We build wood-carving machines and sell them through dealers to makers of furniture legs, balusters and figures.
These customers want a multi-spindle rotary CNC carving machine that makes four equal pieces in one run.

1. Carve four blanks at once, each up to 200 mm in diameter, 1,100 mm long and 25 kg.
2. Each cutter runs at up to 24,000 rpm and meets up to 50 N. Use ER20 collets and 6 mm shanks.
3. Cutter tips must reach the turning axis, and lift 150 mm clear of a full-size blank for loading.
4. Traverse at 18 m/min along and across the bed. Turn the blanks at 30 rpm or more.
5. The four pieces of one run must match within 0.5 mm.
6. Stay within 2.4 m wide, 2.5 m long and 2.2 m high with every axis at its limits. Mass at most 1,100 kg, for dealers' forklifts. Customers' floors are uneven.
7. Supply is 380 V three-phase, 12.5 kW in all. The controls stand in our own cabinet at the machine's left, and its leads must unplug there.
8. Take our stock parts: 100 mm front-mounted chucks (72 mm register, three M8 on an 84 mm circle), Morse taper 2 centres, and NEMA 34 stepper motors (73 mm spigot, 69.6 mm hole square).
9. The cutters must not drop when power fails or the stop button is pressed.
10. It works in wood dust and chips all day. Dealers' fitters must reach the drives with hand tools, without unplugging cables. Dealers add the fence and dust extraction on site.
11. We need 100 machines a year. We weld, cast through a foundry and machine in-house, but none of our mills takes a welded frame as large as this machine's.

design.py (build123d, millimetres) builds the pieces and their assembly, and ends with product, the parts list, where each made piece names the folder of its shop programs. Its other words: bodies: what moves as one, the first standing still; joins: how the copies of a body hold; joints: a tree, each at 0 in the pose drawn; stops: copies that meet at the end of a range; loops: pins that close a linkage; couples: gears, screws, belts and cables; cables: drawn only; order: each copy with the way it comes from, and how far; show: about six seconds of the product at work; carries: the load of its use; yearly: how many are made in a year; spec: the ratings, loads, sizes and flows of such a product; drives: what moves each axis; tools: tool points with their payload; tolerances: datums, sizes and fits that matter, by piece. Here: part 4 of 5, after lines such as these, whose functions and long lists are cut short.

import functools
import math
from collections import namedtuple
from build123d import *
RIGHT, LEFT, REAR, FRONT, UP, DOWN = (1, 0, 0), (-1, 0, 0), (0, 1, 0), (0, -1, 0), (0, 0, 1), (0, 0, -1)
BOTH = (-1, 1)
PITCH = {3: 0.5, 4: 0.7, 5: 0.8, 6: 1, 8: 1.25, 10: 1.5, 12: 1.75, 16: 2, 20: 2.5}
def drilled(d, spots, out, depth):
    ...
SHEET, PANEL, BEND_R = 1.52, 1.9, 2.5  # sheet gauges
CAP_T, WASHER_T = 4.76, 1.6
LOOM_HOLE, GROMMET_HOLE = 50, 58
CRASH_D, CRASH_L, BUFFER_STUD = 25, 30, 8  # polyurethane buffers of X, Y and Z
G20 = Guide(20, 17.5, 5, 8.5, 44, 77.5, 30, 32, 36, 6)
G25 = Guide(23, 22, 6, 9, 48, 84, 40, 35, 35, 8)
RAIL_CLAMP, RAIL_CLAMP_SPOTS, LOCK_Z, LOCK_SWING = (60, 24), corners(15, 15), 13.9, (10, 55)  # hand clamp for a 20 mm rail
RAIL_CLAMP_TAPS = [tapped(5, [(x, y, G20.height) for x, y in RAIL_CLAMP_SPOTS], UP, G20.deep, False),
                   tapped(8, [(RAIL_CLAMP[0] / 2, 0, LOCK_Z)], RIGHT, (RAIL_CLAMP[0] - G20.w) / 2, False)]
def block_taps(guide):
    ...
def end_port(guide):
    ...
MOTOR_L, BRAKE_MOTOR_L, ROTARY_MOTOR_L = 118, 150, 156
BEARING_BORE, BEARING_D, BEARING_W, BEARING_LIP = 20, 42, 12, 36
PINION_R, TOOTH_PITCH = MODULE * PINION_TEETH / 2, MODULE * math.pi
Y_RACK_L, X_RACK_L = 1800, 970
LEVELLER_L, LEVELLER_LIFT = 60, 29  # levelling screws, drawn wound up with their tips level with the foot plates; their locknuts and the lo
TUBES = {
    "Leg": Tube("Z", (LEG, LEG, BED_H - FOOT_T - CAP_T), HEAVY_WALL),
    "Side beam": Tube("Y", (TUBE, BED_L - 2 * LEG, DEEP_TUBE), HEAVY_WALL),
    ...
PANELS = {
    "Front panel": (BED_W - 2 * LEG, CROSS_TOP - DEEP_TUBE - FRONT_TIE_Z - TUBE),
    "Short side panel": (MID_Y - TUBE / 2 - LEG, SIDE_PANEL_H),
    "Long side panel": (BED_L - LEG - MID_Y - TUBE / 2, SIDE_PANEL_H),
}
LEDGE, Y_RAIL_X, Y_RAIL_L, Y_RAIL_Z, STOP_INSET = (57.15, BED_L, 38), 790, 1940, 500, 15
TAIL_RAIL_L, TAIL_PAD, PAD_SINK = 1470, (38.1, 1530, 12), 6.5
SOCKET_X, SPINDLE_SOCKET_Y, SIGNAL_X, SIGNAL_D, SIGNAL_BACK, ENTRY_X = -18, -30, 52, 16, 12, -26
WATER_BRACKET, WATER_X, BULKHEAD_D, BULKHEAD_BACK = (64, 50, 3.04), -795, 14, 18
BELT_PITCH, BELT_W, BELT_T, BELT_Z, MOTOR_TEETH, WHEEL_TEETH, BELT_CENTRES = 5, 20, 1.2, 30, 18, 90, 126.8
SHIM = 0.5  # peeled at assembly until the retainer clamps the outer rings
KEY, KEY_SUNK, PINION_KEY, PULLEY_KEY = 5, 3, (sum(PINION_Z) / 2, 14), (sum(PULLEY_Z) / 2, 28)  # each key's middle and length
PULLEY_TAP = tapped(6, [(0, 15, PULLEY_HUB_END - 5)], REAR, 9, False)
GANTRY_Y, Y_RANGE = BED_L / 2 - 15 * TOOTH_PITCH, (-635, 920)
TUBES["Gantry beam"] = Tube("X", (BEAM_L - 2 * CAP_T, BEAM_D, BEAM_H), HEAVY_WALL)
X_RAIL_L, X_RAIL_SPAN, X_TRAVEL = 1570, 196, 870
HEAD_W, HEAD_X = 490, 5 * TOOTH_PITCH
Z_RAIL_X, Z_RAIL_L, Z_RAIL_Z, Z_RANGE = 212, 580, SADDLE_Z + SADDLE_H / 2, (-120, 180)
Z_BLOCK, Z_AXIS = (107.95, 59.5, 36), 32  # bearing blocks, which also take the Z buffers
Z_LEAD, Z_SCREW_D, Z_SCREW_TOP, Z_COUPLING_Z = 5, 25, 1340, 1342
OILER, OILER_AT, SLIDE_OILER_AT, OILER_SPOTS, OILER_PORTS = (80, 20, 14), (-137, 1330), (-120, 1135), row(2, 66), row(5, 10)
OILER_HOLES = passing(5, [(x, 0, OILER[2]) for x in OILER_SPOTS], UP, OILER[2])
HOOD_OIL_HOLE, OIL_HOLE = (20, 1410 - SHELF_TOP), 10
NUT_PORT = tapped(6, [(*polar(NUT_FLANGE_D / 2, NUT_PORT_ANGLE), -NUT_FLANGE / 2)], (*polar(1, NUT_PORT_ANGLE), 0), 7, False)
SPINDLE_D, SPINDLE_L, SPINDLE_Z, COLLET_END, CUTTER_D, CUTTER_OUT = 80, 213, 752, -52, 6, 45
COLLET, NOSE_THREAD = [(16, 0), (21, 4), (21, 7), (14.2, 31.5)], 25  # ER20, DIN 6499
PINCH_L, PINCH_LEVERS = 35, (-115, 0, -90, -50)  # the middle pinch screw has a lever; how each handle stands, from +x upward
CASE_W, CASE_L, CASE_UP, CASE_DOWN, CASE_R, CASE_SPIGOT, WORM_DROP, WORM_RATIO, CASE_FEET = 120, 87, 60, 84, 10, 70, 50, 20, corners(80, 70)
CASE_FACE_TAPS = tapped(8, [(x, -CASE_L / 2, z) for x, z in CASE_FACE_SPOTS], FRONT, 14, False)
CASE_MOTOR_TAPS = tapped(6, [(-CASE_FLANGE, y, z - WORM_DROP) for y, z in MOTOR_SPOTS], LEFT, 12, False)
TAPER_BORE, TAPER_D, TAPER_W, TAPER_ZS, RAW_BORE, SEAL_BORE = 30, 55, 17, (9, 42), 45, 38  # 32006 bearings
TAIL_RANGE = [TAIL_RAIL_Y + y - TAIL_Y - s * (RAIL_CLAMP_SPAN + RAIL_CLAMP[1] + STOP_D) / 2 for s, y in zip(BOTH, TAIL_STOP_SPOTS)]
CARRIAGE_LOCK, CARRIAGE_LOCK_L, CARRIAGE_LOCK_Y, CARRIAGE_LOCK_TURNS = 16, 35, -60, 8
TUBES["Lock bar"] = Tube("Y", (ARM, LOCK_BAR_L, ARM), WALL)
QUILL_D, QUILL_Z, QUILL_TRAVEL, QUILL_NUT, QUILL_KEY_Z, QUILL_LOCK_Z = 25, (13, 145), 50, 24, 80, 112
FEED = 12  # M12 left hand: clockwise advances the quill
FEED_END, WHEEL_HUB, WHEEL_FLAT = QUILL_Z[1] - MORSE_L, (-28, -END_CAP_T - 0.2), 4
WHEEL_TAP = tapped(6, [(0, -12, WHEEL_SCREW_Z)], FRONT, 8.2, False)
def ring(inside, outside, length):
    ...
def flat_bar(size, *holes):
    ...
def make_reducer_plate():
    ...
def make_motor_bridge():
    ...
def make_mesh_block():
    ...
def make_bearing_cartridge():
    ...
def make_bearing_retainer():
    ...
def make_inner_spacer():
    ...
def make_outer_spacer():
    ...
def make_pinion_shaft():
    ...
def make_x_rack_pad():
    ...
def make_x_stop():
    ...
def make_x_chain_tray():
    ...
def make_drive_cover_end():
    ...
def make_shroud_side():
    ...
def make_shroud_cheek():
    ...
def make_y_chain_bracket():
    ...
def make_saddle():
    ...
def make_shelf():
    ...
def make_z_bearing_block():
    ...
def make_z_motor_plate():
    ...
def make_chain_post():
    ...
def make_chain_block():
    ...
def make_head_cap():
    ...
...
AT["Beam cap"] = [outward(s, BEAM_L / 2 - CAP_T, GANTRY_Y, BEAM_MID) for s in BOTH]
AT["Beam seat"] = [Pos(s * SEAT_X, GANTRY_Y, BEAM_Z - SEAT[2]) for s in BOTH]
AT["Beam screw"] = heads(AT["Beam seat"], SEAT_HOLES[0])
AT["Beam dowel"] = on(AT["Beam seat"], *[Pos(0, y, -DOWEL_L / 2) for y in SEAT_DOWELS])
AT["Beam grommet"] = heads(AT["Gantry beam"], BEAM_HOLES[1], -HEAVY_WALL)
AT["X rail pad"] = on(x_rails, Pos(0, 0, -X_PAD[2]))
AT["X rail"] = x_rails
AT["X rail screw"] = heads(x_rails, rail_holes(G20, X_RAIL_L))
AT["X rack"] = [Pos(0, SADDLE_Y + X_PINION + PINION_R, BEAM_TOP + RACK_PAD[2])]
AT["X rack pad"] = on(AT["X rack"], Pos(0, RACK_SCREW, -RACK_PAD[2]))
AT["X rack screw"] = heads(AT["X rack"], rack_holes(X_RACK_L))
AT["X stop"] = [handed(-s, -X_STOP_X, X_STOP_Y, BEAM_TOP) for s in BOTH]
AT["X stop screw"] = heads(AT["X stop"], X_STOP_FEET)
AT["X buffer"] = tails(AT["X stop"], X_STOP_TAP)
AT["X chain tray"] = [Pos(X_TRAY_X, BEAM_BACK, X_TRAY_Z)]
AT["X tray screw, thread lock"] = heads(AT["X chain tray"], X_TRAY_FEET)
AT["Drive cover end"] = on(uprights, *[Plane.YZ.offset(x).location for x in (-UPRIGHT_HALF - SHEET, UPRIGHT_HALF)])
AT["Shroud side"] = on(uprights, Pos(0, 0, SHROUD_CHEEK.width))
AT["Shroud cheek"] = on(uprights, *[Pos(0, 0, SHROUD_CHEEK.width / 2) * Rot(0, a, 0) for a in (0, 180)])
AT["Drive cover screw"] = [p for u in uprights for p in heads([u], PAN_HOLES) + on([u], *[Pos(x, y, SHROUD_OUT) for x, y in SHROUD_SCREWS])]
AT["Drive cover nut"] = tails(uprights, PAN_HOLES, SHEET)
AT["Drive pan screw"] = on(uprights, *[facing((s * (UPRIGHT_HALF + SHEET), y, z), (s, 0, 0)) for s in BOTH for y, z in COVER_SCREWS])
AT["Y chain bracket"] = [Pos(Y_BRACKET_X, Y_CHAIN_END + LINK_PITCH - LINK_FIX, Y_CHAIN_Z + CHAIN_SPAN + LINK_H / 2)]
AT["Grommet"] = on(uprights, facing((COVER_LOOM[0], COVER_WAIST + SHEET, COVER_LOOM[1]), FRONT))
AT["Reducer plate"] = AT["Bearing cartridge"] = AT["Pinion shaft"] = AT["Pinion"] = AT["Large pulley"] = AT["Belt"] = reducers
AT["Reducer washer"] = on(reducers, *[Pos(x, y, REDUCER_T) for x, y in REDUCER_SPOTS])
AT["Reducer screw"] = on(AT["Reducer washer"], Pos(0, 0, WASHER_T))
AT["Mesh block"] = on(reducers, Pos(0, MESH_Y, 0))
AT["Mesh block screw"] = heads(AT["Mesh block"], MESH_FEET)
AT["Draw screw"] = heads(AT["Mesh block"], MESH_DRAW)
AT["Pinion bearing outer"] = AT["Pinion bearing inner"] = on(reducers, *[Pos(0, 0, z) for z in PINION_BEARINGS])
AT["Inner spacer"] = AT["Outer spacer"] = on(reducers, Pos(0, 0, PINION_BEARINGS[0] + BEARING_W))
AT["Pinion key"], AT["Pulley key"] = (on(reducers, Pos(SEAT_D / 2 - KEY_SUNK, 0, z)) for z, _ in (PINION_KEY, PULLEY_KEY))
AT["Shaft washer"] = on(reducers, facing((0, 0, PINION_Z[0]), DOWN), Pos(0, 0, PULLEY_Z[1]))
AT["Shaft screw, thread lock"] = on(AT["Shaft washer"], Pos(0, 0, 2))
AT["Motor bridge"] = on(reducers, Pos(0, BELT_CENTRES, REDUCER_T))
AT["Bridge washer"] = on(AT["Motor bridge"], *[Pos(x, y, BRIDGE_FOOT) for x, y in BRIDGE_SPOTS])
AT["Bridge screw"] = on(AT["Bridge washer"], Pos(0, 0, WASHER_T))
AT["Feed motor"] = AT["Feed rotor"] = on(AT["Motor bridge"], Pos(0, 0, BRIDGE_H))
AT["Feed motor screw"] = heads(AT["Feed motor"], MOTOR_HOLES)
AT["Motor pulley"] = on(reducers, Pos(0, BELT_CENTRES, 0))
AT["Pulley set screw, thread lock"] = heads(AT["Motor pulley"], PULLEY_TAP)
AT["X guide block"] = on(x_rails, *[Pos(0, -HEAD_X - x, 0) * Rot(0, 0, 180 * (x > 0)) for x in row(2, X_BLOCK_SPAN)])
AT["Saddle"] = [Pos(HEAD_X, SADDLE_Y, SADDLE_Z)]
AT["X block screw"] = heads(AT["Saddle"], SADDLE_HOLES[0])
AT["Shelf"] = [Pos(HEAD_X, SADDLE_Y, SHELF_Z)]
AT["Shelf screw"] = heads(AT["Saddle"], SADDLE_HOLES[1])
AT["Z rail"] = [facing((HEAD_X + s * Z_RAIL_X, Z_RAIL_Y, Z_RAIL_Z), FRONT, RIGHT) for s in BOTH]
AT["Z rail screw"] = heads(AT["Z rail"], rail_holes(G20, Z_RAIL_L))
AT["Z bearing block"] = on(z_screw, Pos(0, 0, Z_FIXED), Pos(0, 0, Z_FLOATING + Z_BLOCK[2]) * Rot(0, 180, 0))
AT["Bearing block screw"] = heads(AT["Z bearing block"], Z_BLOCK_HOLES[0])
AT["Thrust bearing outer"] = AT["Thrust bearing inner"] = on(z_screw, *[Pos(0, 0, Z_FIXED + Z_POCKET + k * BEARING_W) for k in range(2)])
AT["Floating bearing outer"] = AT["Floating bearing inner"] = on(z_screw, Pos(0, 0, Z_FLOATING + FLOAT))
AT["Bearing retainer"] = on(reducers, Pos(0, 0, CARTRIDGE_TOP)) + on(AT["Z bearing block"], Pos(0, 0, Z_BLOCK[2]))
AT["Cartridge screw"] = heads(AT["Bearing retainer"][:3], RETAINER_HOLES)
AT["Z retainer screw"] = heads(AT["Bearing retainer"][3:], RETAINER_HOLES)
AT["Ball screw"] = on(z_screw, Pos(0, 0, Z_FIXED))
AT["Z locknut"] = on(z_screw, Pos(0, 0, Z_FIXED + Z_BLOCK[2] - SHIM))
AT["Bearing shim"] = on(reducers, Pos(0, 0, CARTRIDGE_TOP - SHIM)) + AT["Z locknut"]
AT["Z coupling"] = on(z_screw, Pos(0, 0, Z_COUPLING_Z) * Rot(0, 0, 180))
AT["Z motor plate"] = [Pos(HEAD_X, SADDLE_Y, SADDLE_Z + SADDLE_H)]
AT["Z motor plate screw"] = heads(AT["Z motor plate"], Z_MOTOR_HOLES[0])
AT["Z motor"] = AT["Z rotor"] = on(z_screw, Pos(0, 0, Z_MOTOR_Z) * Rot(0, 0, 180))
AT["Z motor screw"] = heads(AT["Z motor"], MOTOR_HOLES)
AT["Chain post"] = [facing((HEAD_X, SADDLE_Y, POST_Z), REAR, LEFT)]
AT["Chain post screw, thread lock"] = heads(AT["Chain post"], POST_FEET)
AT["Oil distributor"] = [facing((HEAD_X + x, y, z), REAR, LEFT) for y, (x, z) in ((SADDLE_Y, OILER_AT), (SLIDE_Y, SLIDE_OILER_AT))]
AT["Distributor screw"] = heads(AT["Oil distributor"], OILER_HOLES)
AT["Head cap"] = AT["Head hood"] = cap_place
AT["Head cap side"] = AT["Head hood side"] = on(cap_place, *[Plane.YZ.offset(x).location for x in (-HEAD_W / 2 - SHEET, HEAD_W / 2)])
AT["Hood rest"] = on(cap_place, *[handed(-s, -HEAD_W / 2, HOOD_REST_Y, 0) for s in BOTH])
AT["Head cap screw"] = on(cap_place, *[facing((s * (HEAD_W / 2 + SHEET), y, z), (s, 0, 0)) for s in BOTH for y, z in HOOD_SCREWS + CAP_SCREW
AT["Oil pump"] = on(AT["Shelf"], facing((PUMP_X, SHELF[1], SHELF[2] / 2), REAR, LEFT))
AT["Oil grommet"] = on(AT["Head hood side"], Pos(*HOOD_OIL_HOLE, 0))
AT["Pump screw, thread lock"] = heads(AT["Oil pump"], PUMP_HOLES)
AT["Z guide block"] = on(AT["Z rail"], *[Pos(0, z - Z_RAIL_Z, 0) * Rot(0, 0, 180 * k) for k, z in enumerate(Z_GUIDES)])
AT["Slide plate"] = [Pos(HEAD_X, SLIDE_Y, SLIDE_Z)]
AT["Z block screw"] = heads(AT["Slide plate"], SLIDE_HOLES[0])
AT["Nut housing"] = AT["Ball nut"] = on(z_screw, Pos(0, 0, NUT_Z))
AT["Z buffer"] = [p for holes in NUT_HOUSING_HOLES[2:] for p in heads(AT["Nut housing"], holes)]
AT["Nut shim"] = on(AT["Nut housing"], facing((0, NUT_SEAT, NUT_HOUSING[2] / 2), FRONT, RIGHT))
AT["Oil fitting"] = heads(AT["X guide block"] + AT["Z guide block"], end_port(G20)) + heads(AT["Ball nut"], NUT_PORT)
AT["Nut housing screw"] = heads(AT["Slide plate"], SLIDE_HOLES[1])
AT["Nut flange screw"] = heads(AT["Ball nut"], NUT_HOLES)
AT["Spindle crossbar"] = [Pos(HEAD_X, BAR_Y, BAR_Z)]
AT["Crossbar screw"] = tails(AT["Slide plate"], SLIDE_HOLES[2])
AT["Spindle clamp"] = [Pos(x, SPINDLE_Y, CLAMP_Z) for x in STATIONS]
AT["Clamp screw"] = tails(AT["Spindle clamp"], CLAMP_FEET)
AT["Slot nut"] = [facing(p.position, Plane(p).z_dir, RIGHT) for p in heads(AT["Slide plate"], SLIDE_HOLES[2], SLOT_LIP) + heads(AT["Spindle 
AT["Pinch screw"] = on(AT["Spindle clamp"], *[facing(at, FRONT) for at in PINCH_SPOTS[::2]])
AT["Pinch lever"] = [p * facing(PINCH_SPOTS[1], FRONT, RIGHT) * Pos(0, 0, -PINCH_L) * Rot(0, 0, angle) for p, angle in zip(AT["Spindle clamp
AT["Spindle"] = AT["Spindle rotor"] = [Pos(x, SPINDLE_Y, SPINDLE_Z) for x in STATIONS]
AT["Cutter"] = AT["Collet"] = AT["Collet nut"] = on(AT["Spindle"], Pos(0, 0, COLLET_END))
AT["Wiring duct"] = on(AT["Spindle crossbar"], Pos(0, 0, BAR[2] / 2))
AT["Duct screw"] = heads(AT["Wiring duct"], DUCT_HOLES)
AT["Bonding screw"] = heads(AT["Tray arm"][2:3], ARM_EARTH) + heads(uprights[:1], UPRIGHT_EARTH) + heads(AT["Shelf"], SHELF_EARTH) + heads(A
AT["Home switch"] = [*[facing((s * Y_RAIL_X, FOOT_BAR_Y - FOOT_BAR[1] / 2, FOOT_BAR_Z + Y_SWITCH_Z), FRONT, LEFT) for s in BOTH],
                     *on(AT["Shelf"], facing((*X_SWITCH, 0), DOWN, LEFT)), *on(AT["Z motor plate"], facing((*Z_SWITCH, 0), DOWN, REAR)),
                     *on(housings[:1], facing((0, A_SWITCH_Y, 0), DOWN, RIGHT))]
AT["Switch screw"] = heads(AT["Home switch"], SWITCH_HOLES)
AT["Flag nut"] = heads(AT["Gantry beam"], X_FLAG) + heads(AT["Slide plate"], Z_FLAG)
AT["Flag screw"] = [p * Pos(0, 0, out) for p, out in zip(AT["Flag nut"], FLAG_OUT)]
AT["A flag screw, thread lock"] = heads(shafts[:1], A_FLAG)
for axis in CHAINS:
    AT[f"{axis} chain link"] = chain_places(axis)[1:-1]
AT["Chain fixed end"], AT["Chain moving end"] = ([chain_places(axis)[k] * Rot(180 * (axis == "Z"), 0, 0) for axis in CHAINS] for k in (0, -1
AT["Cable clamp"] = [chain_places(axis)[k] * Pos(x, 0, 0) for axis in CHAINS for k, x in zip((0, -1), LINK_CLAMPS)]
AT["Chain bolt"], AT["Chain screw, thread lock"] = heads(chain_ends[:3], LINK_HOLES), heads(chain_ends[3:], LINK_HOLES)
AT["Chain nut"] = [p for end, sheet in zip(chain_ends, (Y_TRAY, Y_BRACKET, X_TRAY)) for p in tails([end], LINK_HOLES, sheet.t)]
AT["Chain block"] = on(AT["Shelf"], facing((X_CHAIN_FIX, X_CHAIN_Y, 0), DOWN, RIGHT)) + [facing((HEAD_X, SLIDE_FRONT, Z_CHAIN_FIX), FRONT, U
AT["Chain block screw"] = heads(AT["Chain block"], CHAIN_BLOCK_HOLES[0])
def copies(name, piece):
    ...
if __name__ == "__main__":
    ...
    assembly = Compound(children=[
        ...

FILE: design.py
        *copies("X rack", rack(X_RACK_L)),  # X rack
        *copies("X rack pad", make_x_rack_pad()),  # X rack pad
        *copies("X rack screw", cap_screw(5, 16)),  # X rack screw
        *copies("X stop", make_x_stop()),  # X stop
        *copies("X stop screw", cap_screw(6, 16)),  # X stop screw
        *copies("X buffer", buffer(CRASH_D, CRASH_L)),  # X buffer
        *copies("X chain tray", make_x_chain_tray()),  # X chain tray
        *copies("X tray screw, thread lock", button_screw(5, 10)),  # X tray screw, thread lock
        *copies("Drive cover end", make_drive_cover_end()),  # Drive cover end
        *copies("Shroud side", make_shroud_side()),  # Shroud side
        *copies("Shroud cheek", make_shroud_cheek()),  # Shroud cheek
        *copies("Drive cover screw", button_screw(5, 10)),  # Drive cover screw
        *copies("Drive cover nut", clinch_nut()),  # Drive cover nut
        *copies("Drive pan screw", button_screw(5, 10)),  # Drive pan screw
        *copies("Y chain bracket", make_y_chain_bracket()),  # Y chain bracket
        *copies("Grommet", grommet(GROMMET_HOLE, SHEET)),  # Grommet
        *copies("Reducer plate", make_reducer_plate()),  # Reducer plate
        *copies("Bearing cartridge", make_bearing_cartridge()),  # Bearing cartridge
        *copies("Pinion shaft", make_pinion_shaft()),  # Pinion shaft
        *copies("Pinion", pinion()),  # Pinion
        *copies("Large pulley", large_pulley()),  # Large pulley
        *copies("Belt", belt()),  # Belt
        *copies("Reducer washer", ring(8.4, 16, WASHER_T)),  # Reducer washer
        *copies("Reducer screw", cap_screw(8, 30)),  # Reducer screw
        *copies("Mesh block", make_mesh_block()),  # Mesh block
        *copies("Mesh block screw", cap_screw(6, 30)),  # Mesh block screw
        *copies("Draw screw", cap_screw(6, 30)),  # Draw screw
        *copies("Pinion bearing outer", ring(27.1, BEARING_D, BEARING_W)),  # Pinion bearing outer
        *copies("Pinion bearing inner", ring(BEARING_BORE, 27, BEARING_W)),  # Pinion bearing inner
        *copies("Inner spacer", make_inner_spacer()),  # Inner spacer
        *copies("Outer spacer", make_outer_spacer()),  # Outer spacer
        *copies("Pinion key", parallel_key(KEY, KEY, PINION_KEY[1])),  # Pinion key
        *copies("Pulley key", parallel_key(KEY, KEY, PULLEY_KEY[1])),  # Pulley key
        *copies("Shaft washer", ring(6.6, 22, 2)),  # Shaft washer
        *copies("Shaft screw, thread lock", button_screw(6, 12)),  # Shaft screw, thread lock
        *copies("Motor bridge", make_motor_bridge()),  # Motor bridge
        *copies("Bridge washer", ring(6.4, 12, WASHER_T)),  # Bridge washer
        *copies("Bridge screw", cap_screw(6, 20)),  # Bridge screw
        *copies("Feed motor", stepper(MOTOR_L)),  # Feed motor
        *copies("Feed rotor", stepper_rotor(MOTOR_L)),  # Feed rotor
        *copies("Feed motor screw", cap_screw(6, 20)),  # Feed motor screw
        *copies("Motor pulley", motor_pulley()),  # Motor pulley
        *copies("Pulley set screw, thread lock", set_screw(6, 8, 4.8, 0.6)),  # Pulley set screw, thread lock
        *copies("X guide block", guide_block(G20, "end")),  # X guide block
        *copies("Saddle", make_saddle()),  # Saddle
        *copies("X block screw", cap_screw(5, 16)),  # X block screw
        *copies("Shelf", make_shelf()),  # Shelf
        *copies("Shelf screw", cap_screw(8, 30)),  # Shelf screw
        *copies("Z rail", guide_rail(G20, Z_RAIL_L)),  # Z rail
        *copies("Z rail screw", cap_screw(5, 20)),  # Z rail screw
        *copies("Z bearing block", make_z_bearing_block()),  # Z bearing block
        *copies("Bearing block screw", cap_screw(6, 50)),  # Bearing block screw
        *copies("Thrust bearing outer", ring(27.1, BEARING_D, BEARING_W)),  # Thrust bearing outer
        *copies("Thrust bearing inner", ring(BEARING_BORE, 27, BEARING_W)),  # Thrust bearing inner
        *copies("Floating bearing outer", ring(27.1, BEARING_D, BEARING_W)),  # Floating bearing outer
        *copies("Floating bearing inner", ring(BEARING_BORE, 27, BEARING_W)),  # Floating bearing inner
        *copies("Bearing retainer", make_bearing_retainer()),  # Bearing retainer
        *copies("Cartridge screw", button_screw(5, 20)),  # Cartridge screw
        *copies("Z retainer screw", button_screw(5, 16)),  # Z retainer screw
        *copies("Ball screw", ball_screw()),  # Ball screw
        *copies("Z locknut", locknut(BEARING_BORE, 26, 32, 9)),  # Z locknut
        *copies("Bearing shim", ring(BEARING_LIP, BEARING_D - 0.2, SHIM)),  # Bearing shim
        *copies("Z coupling", coupling(40)),  # Z coupling
        *copies("Z motor plate", make_z_motor_plate()),  # Z motor plate
        *copies("Z motor plate screw", cap_screw(6, 25)),  # Z motor plate screw
        *copies("Z motor", stepper(BRAKE_MOTOR_L)),  # Z motor
        *copies("Z rotor", stepper_rotor(BRAKE_MOTOR_L)),  # Z rotor
        *copies("Z motor screw", cap_screw(6, 20)),  # Z motor screw
        *copies("Chain post", make_chain_post()),  # Chain post
        *copies("Chain post screw, thread lock", cap_screw(6, 20)),  # Chain post screw, thread lock
        *copies("Oil distributor", flat_bar(OILER, OILER_HOLES)),  # Oil distributor
        *copies("Distributor screw", cap_screw(5, 25)),  # Distributor screw
        *copies("Head cap", make_head_cap()),  # Head cap
        *copies("Head cap side", make_head_cap_side()),  # Head cap side
        *copies("Head hood", make_head_hood()),  # Head hood
        *copies("Head hood side", make_head_hood_side()),  # Head hood side
        *copies("Hood rest", make_hood_rest()),  # Hood rest
        *copies("Head cap screw", button_screw(5, 10)),  # Head cap screw
        *copies("Oil pump", oil_pump()),  # Oil pump
        *copies("Oil grommet", grommet(OIL_HOLE, SHEET)),  # Oil grommet
        *copies("Oil fitting", oil_fitting()),  # Oil fitting
        *copies("Pump screw, thread lock", button_screw(5, 12)),  # Pump screw, thread lock
        *copies("Z guide block", guide_block(G20, "end")),  # Z guide block
        *copies("Slide plate", make_slide_plate()),  # Slide plate
        *copies("Z block screw", cap_screw(5, 16)),  # Z block screw
        *copies("Nut housing", make_nut_housing()),  # Nut housing
        *copies("Ball nut", ball_nut()),  # Ball nut
        *copies("Z buffer", buffer(CRASH_D, CRASH_L)),  # Z buffer
        *copies("Nut shim", nut_shim()),  # Nut shim
        *copies("Nut housing screw", cap_screw(8, 25)),  # Nut housing screw
        *copies("Nut flange screw", cap_screw(6, 20)),  # Nut flange screw
        *copies("Spindle crossbar", make_spindle_crossbar()),  # Spindle crossbar
        *copies("Crossbar screw", cap_screw(8, 30)),  # Crossbar screw
        *copies("Spindle clamp", make_spindle_clamp()),  # Spindle clamp
        *copies("Clamp screw", cap_screw(8, 25)),  # Clamp screw
        *copies("Slot nut", flat_bar((20, 15.5, 7), drilled(8, [(0, 0, 7)], UP, 7))),  # Slot nut
        *copies("Pinch screw", cap_screw(6, PINCH_L)),  # Pinch screw
        *copies("Pinch lever", lever_screw(6, PINCH_L, 55)),  # Pinch lever
        *copies("Spindle", spindle()),  # Spindle
        *copies("Spindle rotor", spindle_rotor()),  # Spindle rotor
        *copies("Collet", collet()),  # Collet
        *copies("Collet nut", collet_nut()),  # Collet nut
        *copies("Cutter", cutter()),  # Cutter
        *copies("Wiring duct", wiring_duct()),  # Wiring duct
        *copies("Duct screw", button_screw(5, 10)),  # Duct screw
        *copies("Bonding screw", button_screw(5, 8)),  # Bonding screw
        *copies("Home switch", home_switch()),  # Home switch
        *copies("Switch screw", cap_screw(3, 25)),  # Switch screw
        *copies("Flag screw", cap_screw(8, 25)),  # Flag screw
        *copies("Flag nut", nut(8)),  # Flag nut
        *copies("A flag screw, thread lock", cap_screw(8, 12)),  # A flag screw, thread lock
        *copies("Chain fixed end", chain_link(pins=False)),  # Chain fixed end
        *copies("Chain moving end", chain_link(eyes=False)),  # Chain moving end
        *copies("Cable clamp", cable_clamp()),  # Cable clamp
        *copies("Chain bolt", button_screw(5, 16)),  # Chain bolt
        *copies("Chain nut", nylon_insert_nut()),  # Chain nut
        *copies("Chain screw, thread lock", button_screw(5, 12)),  # Chain screw, thread lock
        *copies("Chain block", make_chain_block()),  # Chain block
        *copies("Chain block screw", cap_screw(6, 30)),  # Chain block screw
        *copies("Y chain link", chain_link()),  # Y chain link
        *copies("X chain link", chain_link()),  # X chain link
        *copies("Z chain link", chain_link()),  # Z chain link
    ])

# ================================================================ the product


def every(*pieces):
    return [f"{piece}-{k + 1}" for piece in pieces for k in range(len(AT[piece]))]


def share(k, of, *pieces):
    """The copies that belong to the k-th of so many like units, counted from 1."""
    return [copy for piece in pieces for copy in every(piece)[(k - 1) * len(AT[piece]) // of:k * len(AT[piece]) // of]]


def place_of(copy):
    piece, _, number = copy.rpartition("-")
    return AT[piece][int(number) - 1]


def plain(vector):
    return [round(v, 4) + 0.0 for v in vector]


def spot(copy, *local):
    return plain((place_of(copy) * Pos(*(local or (0, 0, 0)))).position)


def way_of(copy, local=UP):
    return plain((place_of(copy) * Pos(*local)).position - place_of(copy).position)


def put(copies, way=UP, travel=120):
    return [{"put": [copies] if isinstance(copies, str) else copies, "from": list(way), "travel": travel}]


def one_by_one(copies, way, travel):
    return [step for copy in copies for step in put(copy, way, travel)]


def fasten(copies, travel=55):
    """Screws, nuts and pins, each along its own axis."""
    ways = {}
    for copy in copies:
        ways.setdefault(tuple(way_of(copy)), []).append(copy)
    return [step for way, alike in ways.items() for step in put(alike, way, travel)]


def aside(name, steps, way=UP, travel=400):
    return [{"group": name, "steps": steps}] + put("@" + name, way, travel)


def thread(d, start, end, pitch=None, male=False):
    return {"male": male, "d": d, "pitch": pitch or PITCH[d], "from": [0, 0, start], "to": [0, 0, end]}


def threads(*tables):
    return [{"male": False, "d": h.size, "pitch": PITCH[h.size], "from": list(s), "to": plain(Vector(s) - Vector(h.out) * h.thread_depth)} for h in tables for s in h.spots]


def bought(name, finish, grams, material="steel", **more):
    return {"bought": name, "finish": finish, "material": material, "grams": grams, **more}


def fits(datum, *seats, **more):
    return {"general": "ISO 2768-mK", "datums": [datum], "features": [{"at": at, "size": size, "ra": 0.8, **more} for at, size in seats]}


def thickness(x, t, band):
    return {"general": "ISO 2768-mK", "datums": [[x, 0, 0]], "features": [{"at": [x, 0, t], "place": band}]}


FOUR, THREE = (1, 2, 3, 4), (1, 2, 3)
WHITE, RED = "#e8e9e7 paint", "#b5121f paint"
MADE = {
    ("mild steel S235", WHITE): [*TUBES, "Leg cap", "Foot plate", "Rail ledge", "Tail rail pad", "Headstock pad", "Water bracket", "Beam cap", "Beam seat", "X rail pad", "X rack pad", "X stop", "Foot bar"],
    ("mild steel S235", "blackened steel"): ["Headstock plate", "Y stop", "Y striker", "Mesh block", "Bearing retainer", "Chain post"],
    ("mild steel S235", "#2b2d30 paint"): ["Tailstock plate"],
    ("steel DC01", RED): [*PANELS, "Y chain tray", "Connector box", "Box side", "Box socket side", "Box lid", "Drive pan", "Drive cover", "Drive cover end", "Shroud side", "Shroud cheek", "Y chain bracket",
                          "Head cap", "Head cap side", "Head hood", "Head hood side", "Hood rest"],
    ("steel DC01", WHITE): ["X chain tray"],
    ("cast iron", WHITE): ["Upright"],
    ("cast iron", "#a9aaa5 paint"): ["Tailstock body", "Bearing housing"],
    ("aluminium 6061-T6", "aluminium"): ["Reducer plate", "Shelf", "Slide plate", "Z bearing block", "Z motor plate", "Nut housing", "Chain block", "Motor bridge", "Gearbox flange"],
    ("aluminium 6063-T6", "aluminium"): ["Saddle", "Spindle crossbar", "Spindle clamp"],
    ("steel C45", "steel"): ["Bearing cartridge", "Pinion shaft"],
    ("alloy steel 42CrMo4", "steel"): ["Chuck shaft", "Quill"],
    ("free-cutting steel 11SMnPb30", "steel"): ["Inner spacer", "Outer spacer", "Feed screw"],
    ("brass C360", "brass"): ["Tailstock cap"],
    ("FR4", "green plastic"): ["Junction board"],
}
PIECES = {name: {"folder": name.lower().replace(" ", "_"), "material": material, "finish": finish} for (material, finish), names in MADE.items() for name in names}
PIECES["Quill"]["threads"] = [thread(FEED, QUILL_Z[0], QUILL_Z[0] + QUILL_NUT)]
PIECES["Feed screw"]["threads"] = [thread(FEED, 13, FEED_END, male=True)]

RACK_SET = "rack and pinion set, module 1.5, 24 teeth, hardened and ground"
BALL_SCREW = "ball screw SFU2505, 25 x 5, with machined ends"
WORM_BOX = "NMRV050 worm gearbox 20:1"
FEED_MOTOR, LIFT_MOTOR, ROTARY_MOTOR = "NEMA 34 stepper motor 8.5 N m 6 A", "NEMA 34 stepper motor 8.5 N m 6 A with 24 V spring brake 4 N m", "NEMA 34 stepper motor 12 N m 6 A"
SPINDLE = "water-cooled spindle motor 380 V 5 A 2.2 kW 24000 rpm, 80 mm, ER20"
CHAIN = "drag chain 25 x 57, pitch 46"
HAND_CLAMP = "manual rail clamp HK20 with lever, for a 20 mm profile rail, holds 1200 N"
EPOXY, CRASH_BUFFER = "steel-filled epoxy bedding resin", "polyurethane buffer 25 x 30, 90 Shore A, with M6 stud"
PIECES |= {
    "Y rail": bought(f"profile rail HGR25 with HGH25CA blocks, {Y_RAIL_L} long", "steel", round(3.21 * Y_RAIL_L)),
    "Y guide block": bought(f"profile rail HGR25 with HGH25CA blocks, {Y_RAIL_L} long", "steel", 510, threads=threads(block_taps(G25))),
    "X rail": bought(f"profile rail HGR20 with HGH20CA blocks, {X_RAIL_L} long", "steel", round(2.21 * X_RAIL_L)),
    "X guide block": bought(f"profile rail HGR20 with HGH20CA blocks, {X_RAIL_L} long", "steel", 300, threads=threads(block_taps(G20), end_port(G20))),
    "Z rail": bought(f"profile rail HGR20 with HGH20CA blocks, {Z_RAIL_L} long", "steel", round(2.21 * Z_RAIL_L)),
    "Z guide block": bought(f"profile rail HGR20 with HGH20CA blocks, {Z_RAIL_L} long", "steel", 300, threads=threads(block_taps(G20), end_port(G20))),
    "Tail rail": bought(f"profile rail HGR20 with HGH20CA blocks, {TAIL_RAIL_L} long", "steel", round(2.21 * TAIL_RAIL_L)),
    "Tail guide block": bought(f"profile rail HGR20 with HGH20CA blocks, {TAIL_RAIL_L} long", "steel", 300, threads=threads(block_taps(G20))),
    "Y rack": bought(RACK_SET, "steel", 3600),
    "X rack": bought(RACK_SET, "steel", 1950),
    "Pinion": bought(RACK_SET, "blackened steel", 100),
    "End stop": bought("rubber bumper 25 x 19 with steel sleeve", "black rubber", 18, "rubber NBR"),
    "X buffer": bought(CRASH_BUFFER, "black rubber", 25, "TPU", threads=[thread(6, 0, -BUFFER_STUD, male=True)]),
    "Y buffer": bought(CRASH_BUFFER, "black rubber", 25, "TPU", threads=[thread(6, 0, -BUFFER_STUD, male=True)]),
    "Z buffer": bought(CRASH_BUFFER, "black rubber", 25, "TPU", threads=[thread(6, 0, -BUFFER_STUD, male=True)]),
    "Ledge bedding": bought(EPOXY, WHITE, 500, "epoxy resin"),
    "Tail pad bedding": bought(EPOXY, WHITE, 380, "epoxy resin"),
    "Headstock pad bedding": bought(EPOXY, WHITE, 220, "epoxy resin"),
    "Large pulley": bought("timing pulley HTD 5M, 90 teeth, 17 mm keyed bore", "aluminium", 560, "aluminium"),
    "Motor pulley": bought("timing pulley HTD 5M, 18 teeth, 14 mm keyed bore", "steel", 115, threads=threads(PULLEY_TAP)),
    "Belt": bought("toothed belt HTD 550-5M, 20 wide", "black rubber", 40, "rubber CR"),
    "Feed motor": bought(FEED_MOTOR, "black paint", 2700),
    "Feed rotor": bought(FEED_MOTOR, "steel", 1100),
    "Z motor": bought(LIFT_MOTOR, "black paint", 3600),
    "Z rotor": bought(LIFT_MOTOR, "steel", 1200),
    "A motor": bought(ROTARY_MOTOR, "black paint", 3800),
    "A rotor": bought(ROTARY_MOTOR, "steel", 1500),
    "Spindle": bought(SPINDLE, "stainless steel", 3900, "stainless steel"),
    "Spindle rotor": bought(SPINDLE, "blackened steel", 1400, threads=[thread(NOSE_THREAD, COLLET_END + COLLET[2][1], COLLET_END + 24, 1.5, True)]),
    "Collet": bought("ER20 spring collet, 6 mm", "steel", 45, "spring steel"),
    "Collet nut": bought("ER20 collet nut M25 x 1.5", "blackened steel", 52, threads=[thread(NOSE_THREAD, COLLET[1][1], 19, 1.5)]),
    "Cutter": bought("tapered ball cutter, 6 mm shank", "steel", 12),
    "Ball screw": bought(BALL_SCREW, "steel", 1800, threads=[thread(BEARING_BORE, Z_BLOCK[2] - 2, Z_BLOCK[2] + 14, 1, True)]),
    "Ball nut": bought(BALL_SCREW, "steel", 400, threads=threads(NUT_PORT)),
    "Nut shim": bought("peelable shim stock 1 mm, cut and set at assembly", "steel", 36),
    "Z locknut": bought("bearing locknut M20 x 1, self-locking", "blackened steel", 28, threads=[thread(BEARING_BORE, 0, 9, 1)]),
    "Bearing shim": bought("peelable shim ring 36 x 42, set at assembly", "steel", 1.4),
    "Z coupling": bought("jaw coupling 14 x 14 with clamp hubs", "aluminium", 130, "aluminium"),
    "Line coupling": bought("disc coupling 44 mm, 14 x 14 with clamp hubs, 12 N m rated", "steel", 420),
    "Input worm case": bought(WORM_BOX, "#8d9194 paint", 2300, "aluminium", threads=threads(CASE_MOTOR_TAPS, CASE_FACE_TAPS)),
    "Worm case": bought(WORM_BOX, "#8d9194 paint", 2100, "aluminium", threads=threads(CASE_FACE_TAPS)),

    "Input worm": bought(WORM_BOX, "blackened steel", 400),
    "Worm": bought(WORM_BOX, "blackened steel", 420),
    "End worm": bought(WORM_BOX, "blackened steel", 345),
    "Worm wheel": bought(WORM_BOX, "bronze", 1050, "bronze"),
    "Chuck": bought("three-jaw scroll chuck K11-100, front mount", "steel", 3100),
    "Chuck shaft locknut": bought("bearing locknut M30 x 1.5, self-locking", "blackened steel", 50, threads=[thread(TAPER_BORE, 0, 9, 1.5)]),
    "Taper bearing cup": bought("taper roller bearing 32006, 30 x 55 x 17", "steel", 60),
    "Taper bearing cone": bought("taper roller bearing 32006, 30 x 55 x 17", "steel", 110),
    "Circlip": bought("internal circlip DIN 472, 55 x 2", "blackened steel", 10, "spring steel", flexible=True),
    "Lip seal": bought("radial shaft seal 38 x 55 x 7", "black rubber", 12, "rubber NBR"),
    "Pinion bearing outer": {"bought": "BEARING 6004"},
    "Pinion bearing inner": {"bought": "BEARING 6004"},
    "Floating bearing outer": {"bought": "BEARING 6004"},
    "Floating bearing inner": {"bought": "BEARING 6004"},
    "Thrust bearing outer": bought("angular contact ball bearing 7004, 20 x 42 x 12", "steel", 45),
    "Thrust bearing inner": bought("angular contact ball bearing 7004, 20 x 42 x 12", "steel", 24),
    "Live centre": bought("revolving centre, Morse taper 2, with ball bearings", "steel", 320),
    "Centre point": bought("revolving centre, Morse taper 2, with ball bearings", "steel", 100),
    "Handwheel": bought("three-spoke handwheel with handle, 10 mm bore", "chrome", 260, threads=threads(WHEEL_TAP)),
    "Quill lock": bought("adjustable clamp lever with M8 screw, brass tip", "black plastic", 60, threads=[thread(8, 0, 18, male=True)]),
    "Pinch lever": bought("adjustable clamp lever with M6 screw", "black plastic", 50, threads=[thread(6, 0, PINCH_L, male=True)]),
    "Rail clamp": bought(HAND_CLAMP, "zinc steel", 210, threads=threads(*RAIL_CLAMP_TAPS)),
    "Rail lock": bought(HAND_CLAMP, "black plastic", 65, threads=[thread(8, 0, 24, male=True)]),
    "Carriage lock": bought("adjustable clamp lever with M16 x 35 screw, class 5.8", "black plastic", 150, threads=[thread(CARRIAGE_LOCK, 0, CARRIAGE_LOCK_L, male=True)]),
    "Levelling screw": bought("hexagon screw M20 x 60 with locknut", "zinc steel", 220, threads=[thread(20, 0, -LEVELLER_L, male=True)]),
    "Quill key": bought("dog-point set screw ISO 4028 M8 x 16, thread lock", "blackened steel", 5, threads=[thread(8, 0, -12, male=True)]),
    "Pinion key": bought("parallel key DIN 6885 A 5 x 5 x 14", "steel", 2.5),
    "Pulley key": bought("parallel key DIN 6885 A 5 x 5 x 28", "steel", 5.3),
    "Wheel key": bought("parallel key DIN 6885 A 8 x 7 x 40", "steel", 17),
    "Home switch": bought("inductive proximity switch SN04-N, 24 V 10 mA, NPN", "#2a62b8 plastic", 25, "ABS"),
    "Base connector": bought("heavy-duty connector inlet, size 10B, 42 pins and earth, 250 V 10 A", "black paint", 190, "aluminium"),
    "Spindle connector": bought("heavy-duty connector inlet, size 16B, 16 pins and earth, 500 V 16 A", "black paint", 240, "aluminium"),
    "Signal connector": bought("round panel connector GX16, 8 pins, 4 A", "chrome", 12, "zinc", threads=[thread(SIGNAL_D, 0, -SIGNAL_BACK, 1, True)]),
    "Signal connector nut": bought("panel nut M16 x 1", "zinc steel", 3.5, threads=[thread(SIGNAL_D, 0, 4, 1)]),
    "Entry plate": bought("cable entry plate with membrane grommets, for a size 10B cut-out, IP65", "black plastic", 22, "PA6"),
    "Lid gasket": bought("self-adhesive EPDM foam gasket, 3 thick", "black rubber", 4, "foam"),
    "Earth bar": bought("brass earth terminal bar, 16 ways", "brass", 100, "brass"),
    "Water bulkhead": bought("bulkhead push fitting for 8 mm hose", "black plastic", 20, "PBT-GF30", threads=[thread(BULKHEAD_D, 0, -BULKHEAD_BACK, 1, True)]),
    "Bulkhead nut": bought("panel nut M14 x 1", "zinc steel", 3, threads=[thread(BULKHEAD_D, 0, 4, 1)]),
    "Grommet": bought("open grommet for a 58 mm hole", "black rubber", 5, "rubber EPDM"),
    "Beam grommet": bought("open grommet for a 50 mm hole", "black rubber", 6, "rubber EPDM"),
    "Oil grommet": bought("grommet for a 10 mm hole", "black rubber", 0.7, "rubber NBR"),
    "Wiring duct": bought("slotted wiring duct 46 x 30", "#bdbab2 plastic", 290, "PVC"),
    "Oil pump": bought("spring-piston oiler with 0.5 l tank", "dark grey paint", 900, "aluminium"),
    "Oil distributor": bought("oil distributor with five metering outlets for 4 mm lines", "brass", 150, "brass"),
    "Oil fitting": bought("push fitting M6 for 4 mm tube", "brass", 6, "brass", threads=[thread(6, 0, -5, male=True)]),
    "Grease nipple": bought("grease nipple DIN 71412 A, M6", "zinc steel", 2.5, threads=[thread(6, 0, -5, male=True)]),
    "Port O-ring": {"bought": "ORING 3x1.5"},
    "Y chain link": bought(CHAIN, "black plastic", 42, "PA6"),
    "X chain link": bought(CHAIN, "black plastic", 42, "PA6"),
    "Z chain link": bought(CHAIN, "black plastic", 42, "PA6"),
    "Chain fixed end": bought(CHAIN, "black plastic", 30, "PA6"),
    "Chain moving end": bought(CHAIN, "black plastic", 30, "PA6"),
    "Cable clamp": bought(CHAIN, "black plastic", 7, "PA6"),
    "Lid nut": {"bought": "CLINCH M5"},
    "Drive cover nut": {"bought": "CLINCH M5"},
    "Headstock dowel": {"bought": "ISO2338 8x24"},
    "Station dowel": {"bought": "ISO2338 8x24"},
    "Tailstock dowel": {"bought": "ISO2338 8x24"},
    "Beam dowel": {"bought": "ISO2338 8x24"},
    "Slot nut": bought("T-slot nut M8", "zinc steel", 14, threads=[thread(8, 0, 7)]),
    "Standoff": {"bought": "STANDOFF M3x8"},
    "Reducer washer": {"bought": "ISO7089 M8"},
    "Bridge washer": {"bought": "ISO7089 M6"},
    "Shaft washer": bought("large washer ISO 7094, 6.6 x 22 x 2", "zinc steel", 5),
    "Pulley set screw, thread lock": {"bought": "ISO4026 M6x8"},
    "Handwheel set screw": {"bought": "ISO4026 M6x8"},
    "Chuck screw": {"bought": "ISO4762 M8x50"},
    "Y rail screw": {"bought": "ISO4762 M6x25"},
    "Y rack screw": {"bought": "ISO4762 M5x16"},
    "Tail rail screw": {"bought": "ISO4762 M5x16"},
    "End stop screw": {"bought": "ISO4762 M10x30"},
    "Connector screw": {"bought": "ISO4762 M4x16"},
    "Board screw": {"bought": "ISO4762 M3x6"},
    "Ledge screw": {"bought": "ISO4762 M8x60"},
    "Pad screw": {"bought": "ISO4762 M6x16"},
    "Y stop screw": {"bought": "ISO4762 M8x50"},
    "Y striker screw": {"bought": "ISO4762 M8x50"},
    "Gearbox screw": {"bought": "ISO4762 M8x20"},
    "Gearbox flange screw": {"bought": "ISO4762 M8x60"},
    "Headstock screw": {"bought": "ISO4762 M10x20"},
    "Station screw": {"bought": "ISO4762 M8x30"},
    "A motor screw": {"bought": "ISO4762 M6x20"},
    "Flag screw": {"bought": "ISO4762 M8x25"},
    "A flag screw, thread lock": {"bought": "ISO4762 M8x12"},
    "Tail block screw": {"bought": "ISO4762 M5x16"},
    "Tailstock screw": {"bought": "ISO4762 M8x25"},
    "Tailstock cap screw": {"bought": "ISO4762 M4x16"},
    "Y block screw": {"bought": "ISO4762 M6x30"},
    "Foot bar screw": {"bought": "ISO4762 M10x50"},
    "Beam screw": {"bought": "ISO4762 M10x25"},
    "X rail screw": {"bought": "ISO4762 M5x16"},
    "X rack screw": {"bought": "ISO4762 M5x16"},
    "X stop screw": {"bought": "ISO4762 M6x16"},
    "Reducer screw": {"bought": "ISO4762 M8x30"},
    "Mesh block screw": {"bought": "ISO4762 M6x30"},
    "Draw screw": {"bought": "ISO4762 M6x30"},
    "Bridge screw": {"bought": "ISO4762 M6x20"},
    "Feed motor screw": {"bought": "ISO4762 M6x20"},
    "X block screw": {"bought": "ISO4762 M5x16"},
    "Shelf screw": {"bought": "ISO4762 M8x30"},
    "Z rail screw": {"bought": "ISO4762 M5x20"},
    "Bearing block screw": {"bought": "ISO4762 M6x50"},
    "Cartridge screw": {"bought": "ISO7380 M5x20"},
    "Z motor plate screw": {"bought": "ISO4762 M6x25"},
    "Z motor screw": {"bought": "ISO4762 M6x20"},
    "Chain post screw, thread lock": {"bought": "ISO4762 M6x20"},
    "Distributor screw": {"bought": "ISO4762 M5x25"},
    "Z block screw": {"bought": "ISO4762 M5x16"},
    "Nut housing screw": {"bought": "ISO4762 M8x25"},
    "Nut flange screw": {"bought": "ISO4762 M6x20"},
    "Crossbar screw": {"bought": "ISO4762 M8x30"},
    "Clamp screw": {"bought": "ISO4762 M8x25"},
    "Pinch screw": {"bought": "ISO4762 M6x35"},
    "Switch screw": {"bought": "ISO4762 M3x25"},
    "Chain block screw": {"bought": "ISO4762 M6x30"},
    "Box screw": {"bought": "ISO7380 M5x10"},
    "Lid screw": {"bought": "ISO7380 M5x10"},
    "Earth screw": {"bought": "ISO7380 M5x20"},
    "Bonding screw": {"bought": "ISO7380 M5x8"},
    "Duct screw": {"bought": "ISO7380 M5x10"},
    "X tray screw, thread lock": {"bought": "ISO7380 M5x10"},
    "Drive cover screw": {"bought": "ISO7380 M5x10"},
    "Drive pan screw": {"bought": "ISO7380 M5x10"},
    "Shaft screw, thread lock": {"bought": "ISO7380 M6x12"},
    "Z retainer screw": {"bought": "ISO7380 M5x16"},
    "Head cap screw": {"bought": "ISO7380 M5x10"},
    "Pump screw, thread lock": {"bought": "ISO7380 M5x12"},
    "Chain bolt": {"bought": "ISO7380 M5x16"},
    "Chain screw, thread lock": {"bought": "ISO7380 M5x12"},
    "Connector nut": {"bought": "ISO4032 M4"},
    "Earth nut": {"bought": "ISO7040 M5"},
    "Flag nut": {"bought": "ISO4032 M8"},
    "Chain nut": {"bought": "ISO7040 M5"},
}

# ---------------------------------------------------------------- bodies, joints and drives

REDUCER_FIXED = ("Reducer plate", "Bearing cartridge", "Belt", "Reducer washer", "Reducer screw", "Mesh block", "Mesh block screw", "Draw screw", "Pinion bearing outer",
                 "Outer spacer", "Motor bridge", "Bridge washer", "Bridge screw", "Feed motor", "Feed motor screw", "Cartridge screw")
CHAIN_SCREWS = [*[share(k, 3, "Chain bolt", "Chain nut") for k in THREE], *[share(k, 3, "Chain screw, thread lock") for k in THREE]]
WORM_CASES, WORMS = every("Input worm case", "Worm case"), every("Input worm", "Worm", "End worm")
X_FITTINGS, Z_FITTINGS, NUT_FITTING = every("Oil fitting")[:4], every("Oil fitting")[4:8], every("Oil fitting")[8]
LOCKS_OPEN = {f"rail lock {k}": LOCK_SWING[1] - LOCK_SWING[0] for k in FOUR} | {"carriage lock": 360 * CARRIAGE_LOCK_TURNS}
X_RANGE = [round(s * X_TRAVEL / 2 - HEAD_X) for s in BOTH]

BODIES = {
    "bed": [],
    "gantry": every("Y guide block", "Port O-ring", "Foot bar", "Y block screw", "Foot bar screw", "Y striker", "Y striker screw",
                    "Upright", "Gantry beam", "Beam cap", "Beam seat", "Beam screw", "Beam dowel", "Beam grommet",
                    "X rail pad", "X rail", "X rail screw", "X rack", "X rack pad", "X rack screw", "X stop", "X stop screw", "X buffer", "X chain tray", "X tray screw, thread lock",
                    "Drive pan", "Drive cover", "Drive cover end", "Shroud side", "Shroud cheek", "Drive cover screw", "Drive cover nut", "Drive pan screw", "Y chain bracket")
    + [c for k in (1, 2) for c in (*share(k, 3, *REDUCER_FIXED), *share(k, 5, "Home switch", "Switch screw"), f"Bearing retainer-{k}", f"Bearing shim-{k}", f"Grommet-{k}")]
    + share(2, 2, "Grease nipple"),
    "saddle": every("X guide block", "Saddle", "X block screw", "Shelf", "Shelf screw", "Z rail", "Z rail screw", "Z bearing block", "Bearing block screw", "Thrust bearing outer",
                    "Floating bearing outer", "Z retainer screw", "Z motor plate", "Z motor plate screw", "Z motor", "Z motor screw", "Chain post", "Chain post screw, thread lock",
                    "Head cap", "Head cap side", "Head hood", "Head hood side", "Hood rest", "Head cap screw", "Oil pump", "Oil grommet", "Pump screw, thread lock")
    + [c for k in (3, 4) for c in share(k, 5, "Home switch", "Switch screw")] + every("Bearing retainer")[2:] + every("Bearing shim")[2:] + X_FITTINGS
    + share(3, 3, *REDUCER_FIXED) + share(1, 2, "Chain block", "Chain block screw", "Oil distributor", "Distributor screw"),
    "slide": every("Z guide block", "Slide plate", "Z block screw", "Nut housing", "Ball nut", "Z buffer", "Nut housing screw", "Nut flange screw", "Spindle crossbar", "Crossbar screw", "Spindle clamp",
                   "Clamp screw", "Slot nut", "Pinch screw", "Pinch lever", "Spindle", "Wiring duct", "Duct screw", "Nut shim")
    + share(2, 2, "Chain block", "Chain block screw", "Oil distributor", "Distributor screw") + [*Z_FITTINGS, NUT_FITTING],
    "tail carriage": every("Tail guide block", "Rail clamp", "Tailstock plate", "Tail block screw", "Tailstock body", "Tailstock screw", "Tailstock dowel", "Tailstock cap", "Tailstock cap screw", "Quill key"),
}
JOINTS = [
    {"name": "Y", "type": "slide", "on": "bed", "moves": "gantry", "at": spot("Y guide block-1"), "axis": REAR, "range": Y_RANGE},
    {"name": "X", "type": "slide", "on": "gantry", "moves": "saddle", "at": spot("X guide block-1"), "axis": RIGHT, "range": X_RANGE},
    {"name": "Z", "type": "slide", "on": "saddle", "moves": "slide", "at": spot("Z guide block-1"), "axis": UP, "range": Z_RANGE},
    {"name": "tail carriage", "type": "slide", "on": "bed", "moves": "tail carriage", "at": spot("Tail guide block-1"), "axis": REAR, "range": TAIL_RANGE,
     "after": LOCKS_OPEN, "holds_by": ["Rail lock-1", "Tail rail-1"]},
]
STOPS = [{"joint": "tail carriage", "at": TAIL_RANGE[k], "between": [f"Rail clamp-{k + 1}", f"End stop-{k + 5}"]} for k in range(2)]
COUPLES, LOOPS, JOINS = [], [], []


def moving(name, copies, carrier, kind="hinge", **more):
    """A body on a joint of the same name, along the z axis of its first copy."""
    BODIES[name] = copies
    JOINTS.append({"name": name, "type": kind, "on": carrier, "moves": name, "at": spot(copies[0]), "axis": way_of(copies[0]), **more})


for k, name, axis, carrier, sense in zip(THREE, ("left Y", "right Y", "X"), "YYX", ("gantry", "gantry", "saddle"), (-1, 1, 1)):
    moving(f"{name} pinion", share(k, 3, "Pinion shaft", "Pinion", "Large pulley", "Pinion bearing inner", "Inner spacer", "Pinion key", "Pulley key", "Shaft washer", "Shaft screw, thread lock"), carrier)
    moving(f"{name} rotor", share(k, 3, "Feed rotor", "Motor pulley", "Pulley set screw, thread lock"), carrier)
    COUPLES += [{"follows": f"{name} pinion", "drive": axis, "ratio": sense * math.degrees(1 / PINION_R), "between": [f"Pinion-{k}", every("Y rack", "X rack")[k - 1]], "unit": True},
                {"follows": f"{name} rotor", "drive": f"{name} pinion", "between": [f"Motor pulley-{k}", f"Large pulley-{k}"], "belt": f"Belt-{k}"}]
moving("Z screw", every("Ball screw", "Thrust bearing inner", "Floating bearing inner", "Z locknut", "Z coupling", "Z rotor"), "saddle")
moving("line shaft", every("A rotor", "Line coupling") + WORMS, "bed")
COUPLES += [{"follows": "Z screw", "drive": "Z", "ratio": -360 / Z_LEAD, "between": ["Ball screw-1", "Ball nut-1"], "unit": True},
            {"follows": "line shaft", "drive": "A", "ratio": WORM_RATIO, "between": [WORMS[0], "Worm wheel-1"], "unit": True},
            *[{"follows": f"A{k}", "drive": "line shaft", "ratio": 1 / WORM_RATIO, "between": [f"Worm wheel-{k}", WORMS[k - 1]], "unit": True} for k in FOUR[1:]]]
for k in FOUR:
    moving(f"A{k}" if k > 1 else "A", share(k, 4, "Chuck shaft", "Taper bearing cone", "Chuck shaft locknut", "Wheel key", "Chuck", "Chuck screw", "Worm wheel"), "bed")
    moving(f"spindle {k}", share(k, 4, "Spindle rotor", "Collet", "Collet nut", "Cutter"), "slide")
    moving(f"quill lock {k}", [f"Quill lock-{k}"], "tail carriage", "screw", pitch=PITCH[8], range=[0, 60])  # tight to free; it unscrews further
    moving(f"handwheel {k}", share(k, 4, "Feed screw", "Handwheel", "Handwheel set screw"), "tail carriage", range=[0, 360 * QUILL_TRAVEL / PITCH[FEED]],
           after={f"quill lock {k}": 60, "tail carriage": -2 * QUILL_TRAVEL})
    moving(f"quill {k}", share(k, 4, "Quill", "Live centre"), "tail carriage", "slide", range=[0, QUILL_TRAVEL], holds_by=[f"Quill lock-{k}", f"Quill-{k}"])
    moving(f"centre {k}", [f"Centre point-{k}"], f"quill {k}")
    COUPLES.append({"follows": f"quill {k}", "drive": f"handwheel {k}", "ratio": PITCH[FEED] / 360, "left": True, "between": [f"Quill-{k}", f"Feed screw-{k}"]})
for k, body in enumerate(("gantry", "slide"), 1):
    BODIES[body] += share(k, 2, "Flag screw", "Flag nut")
BODIES["A"] += every("A flag screw, thread lock")
for body, copy in zip(("bed", "gantry", "saddle", "slide"), every("Bonding screw")):
    BODIES[body].append(copy)
for copy, (name, swing) in zip(every("Rail lock"), LOCKS_OPEN.items()):
    moving(name, [copy], "tail carriage", "screw", pitch=PITCH[8], range=[0, swing])  # tight to free; it unscrews further
moving("carriage lock", every("Carriage lock"), "tail carriage", "screw", pitch=PITCH[CARRIAGE_LOCK], range=[0, LOCKS_OPEN["carriage lock"]])
for k in FOUR:
    moving(f"levelling screw {k}", [f"Levelling screw-{k}"], "bed", "screw", pitch=PITCH[20], range=[round(-360 * LEVELLER_LIFT / PITCH[20]), 0])

# Each chain link is snapped onto the one before it, and follows its axis; the stops that keep it between straight and 45 degrees aren't drawn
LINKS, LINK_BODIES = {}, {}
for n, joint in enumerate(JOINTS[:3], 1):
    axis, pose = joint["name"], headings(joint["name"])
    links = LINKS[axis] = [f"Chain fixed end-{n}", *every(f"{axis} chain link"), f"Chain moving end-{n}"]
    names = LINK_BODIES[axis] = [joint["on"], *(f"{axis} chain {k}" for k in range(1, len(links) - 1)), joint["moves"]]
    for end, k in ((0, 2 * n - 1), (-1, 2 * n)):
        BODIES[names[end]] += [links[end], f"Cable clamp-{k}", *CHAIN_SCREWS[k - 1]]
    for k in range(1, len(links) - 1):
        moving(names[k], [links[k]], names[k - 1], axis=way_of(links[k], FRONT), range=[end - pose[k] + pose[k - 1] for end in (-0.2 * (k > 1), 45)], limp=True)
        JOINS.append([links[k - 1], links[k], "snap"])
    LOOPS.append({"between": names[-2:], "at": spot(links[-1]), "axis": way_of(links[-1], FRONT)})

# A stepper's peak is its holding torque; it gives about half of that at cutting speed, and less at top speed
# Belts, racks and the ball screw pass 0.9 of the torque, the worms 0.7
RACK_GAIN, SCREW_GAIN, WORM_GAIN = 0.9 * WHEEL_TEETH / MOTOR_TEETH * 1000 / PINION_R, 0.9 * 2000 * math.pi / Z_LEAD, 0.7 * WORM_RATIO
DRIVES = [*[{"joint": axis, "by": share(k, 3, "Feed motor", "Feed rotor"), "rated": round(4 * RACK_GAIN), "peak": round(8.5 * RACK_GAIN), "speed": 333} for k, axis in zip(THREE, "YYX")],
          {"joint": "Z", "by": every("Z motor", "Z rotor"), "rated": round(4 * SCREW_GAIN), "peak": round(8.5 * SCREW_GAIN), "speed": 83, "brake": True},
          {"joint": "A", "by": every("A motor", "A rotor"), "rated": round(6 * WORM_GAIN), "peak": round(12 * WORM_GAIN), "speed": 240},
          *[{"joint": f"spindle {k}", "by": share(k, 4, "Spindle", "Spindle rotor"), "rated": 0.87, "peak": 1.3, "speed": 24000 * 6} for k in FOUR]]

# ---------------------------------------------------------------- joins; welds are MIG fillets on tube and bar, stitches on sheet


def joined(how, copy, others):
    JOINS.extend([copy, other, how] for other in others)


for k in FOUR:
    side, rear = (k + 1) // 2, 1 - k % 2
    joined("weld", f"Leg-{k}", [*share(k, 4, "Foot plate", "Leg cap"), *share(side, 2, "Side beam", "Side tie"), f"End beam-{1 + rear}", ("Front tie-1", "Headstock beam-1")[rear]])
    joined("weld", f"Rail bearer-{k}", ["Middle beam-1", ("End beam-1", "Headstock beam-1")[rear]])
    joined("press", f"Bearing housing-{k}", share(k, 4, "Taper bearing cup", "Lip seal"))
    joined("press", f"Chuck shaft-{k}", share(k, 4, "Taper bearing cone")[:1])
    joined("press", f"Quill-{k}", [f"Live centre-{k}"])  # a self-holding taper that the feed screw pushes out again
    joined("clamp", f"Spindle clamp-{k}", [f"Spindle-{k}"])
    joined("clamp", f"Collet-{k}", [f"Cutter-{k}"])  # its nut shuts the collet by driving it into the cone
for k in (1, 2):
    joined("weld", f"Side beam-{k}", [*share(k, 2, "Side post", "Short side panel", "Long side panel"), "Headstock beam-1"])
    joined("weld", f"Side tie-{k}", [*share(k, 2, "Side post", "Short side panel", "Long side panel"), "Middle tie-1"])
    joined("glue", f"Ledge bedding-{k}", share(k, 2, "Side beam", "Leg", "Rail ledge"))
    joined("glue", f"Tail pad bedding-{k}", share(k, 2, "Rail bearer", "Tail rail pad"))
    joined("glue", f"Headstock pad bedding-{k}", ["Headstock beam-1", f"Headstock pad-{k}"])
    joined("weld", f"Head hood side-{k}", [f"Hood rest-{k}"])
    joined("weld", f"Drive pan-{k}", share(k, 2, "Drive cover end"))
    joined("weld", f"Shroud side-{k}", share(k, 2, "Drive cover", "Shroud cheek"))
    joined("press", f"Drive cover-{k}", share(k, 2, "Drive cover nut"))
for k in THREE:
    joined("press", f"Pinion shaft-{k}", share(k, 3, "Pinion bearing inner", "Pinion"))
    joined("clamp", f"Line coupling-{k}", WORMS[k - 1:k + 1])
joined("weld", "Middle beam-1", every("Side post", "Middle post"))
joined("weld", "Middle tie-1", every("Middle post"))
joined("weld", "Lock bar-1", ["End beam-1", "Middle beam-1"])
joined("weld", "Tray arm-2", every("Water bracket"))
joined("weld", "Connector box-1", every("Box side", "Box socket side"))
joined("glue", "Box lid-1", every("Lid gasket"))
joined("weld", "Front panel-1", ["End beam-1", "Front tie-1"])
joined("weld", "Side tie-1", every("Tray arm"))
joined("weld", "Y chain tray-1", every("Tray arm")[2:])
joined("weld", "Gantry beam-1", every("Beam cap", "Beam seat", "X rail pad", "X rack pad"))
joined("weld", "Drive pan-1", every("Y chain bracket"))
joined("weld", "Head cap-1", every("Head cap side"))
joined("weld", "Head hood-1", every("Head hood side"))
joined("press", "Connector box-1", every("Lid nut", "Standoff"))
joined("press", "Ball screw-1", every("Thrust bearing inner", "Floating bearing inner"))
joined("clamp", "Z coupling-1", every("Ball screw", "Z rotor"))
joined("press", "Headstock plate-1", every("Station dowel"))
joined("press", "Tailstock plate-1", every("Tailstock dowel"))
for k in (1, 2):
    joined("press", f"Headstock pad-{k}", [f"Headstock dowel-{k}"])
    joined("press", f"Upright-{k}", share(k, 2, "Beam dowel"))

# ---------------------------------------------------------------- order of assembly


def from_both_sides(piece, travel=300):
    return put(share(1, 2, piece), LEFT, travel) + put(share(2, 2, piece), RIGHT, travel)


def blocks_on(piece, way, travel):
    """Guide blocks run on from the rail's end, the far one first."""
    pairs = [every(piece)[0::2], every(piece)[1::2]]
    return [step for pair in pairs[::sum(way)] for step in put(pair, way, travel)]


def switch_steps(k):
    return fasten([f"Home switch-{k}"], 25) + fasten(share(k, 5, "Switch screw"), 30)


def flag_steps(k):
    return fasten([f"Flag nut-{k}"]) + fasten([f"Flag screw-{k}"])


def bed_steps():
    return (put(every("Foot plate")) + put(every("Leg")) + put(every("Leg cap")) + from_both_sides("Side tie") + put(every("Side post")) + put(every("Front tie"), FRONT)
            + put("End beam-1", FRONT) + put("End beam-2", REAR) + put(every("Middle tie"), DOWN, 100) + put(every("Middle post")) + put(every("Middle beam"))
            + put(every("Headstock beam"), UP, 300) + put(every("Side beam"), UP, 200) + put(every("Rail bearer", "Lock bar"))
            + put(every("Front panel"), FRONT) + from_both_sides("Short side panel") + from_both_sides("Long side panel")
            + put(every("Tray arm"), LEFT) + put(every("Y chain tray", "Water bracket")))


def guideway_steps():
    front_clamps, rear_clamps = ([step for k in pair for step in put(share(k, 4, "Rail clamp", "Rail lock"), FRONT, 1600)] for pair in ((1, 3), (2, 4)))
    return (fasten(every("Levelling screw"), 80)
            + [{"put": every("Ledge bedding", "Tail pad bedding", "Headstock pad bedding"), "in_place": "poured"}]
            + from_both_sides("Rail ledge") + put(every("Tail rail pad", "Headstock pad"), UP, 200) + fasten(every("Ledge screw", "Pad screw"), 80)
            + put(every("Y rail", "Tail rail")) + fasten(every("Y rail screw", "Tail rail screw")) + from_both_sides("Y rack") + fasten(every("Y rack screw"))
            + put(every("Y stop"), DOWN) + fasten(every("Y stop screw", "Y buffer"))
            + blocks_on("Y guide block", FRONT, 1100) + rear_clamps + blocks_on("Tail guide block", FRONT, 1500) + front_clamps + fasten(every("End stop")) + fasten(every("End stop screw")))


def box_steps():
    box = (put("Connector box-1") + fasten(every("Lid nut"), 10) + put(every("Standoff"), DOWN) + fasten(every("Box side", "Box socket side"))
           + fasten(every("Base connector", "Spindle connector", "Signal connector", "Entry plate")) + fasten(every("Connector screw")) + fasten(every("Connector nut", "Signal connector nut"))
           + put("Earth bar-1") + fasten(every("Earth screw")) + fasten(every("Earth nut")) + put("Junction board-1") + fasten(every("Board screw")))
    return fasten(every("Water bulkhead")) + fasten(every("Bulkhead nut")) + aside("connector box", box, UP, 100) + fasten(every("Box screw"))
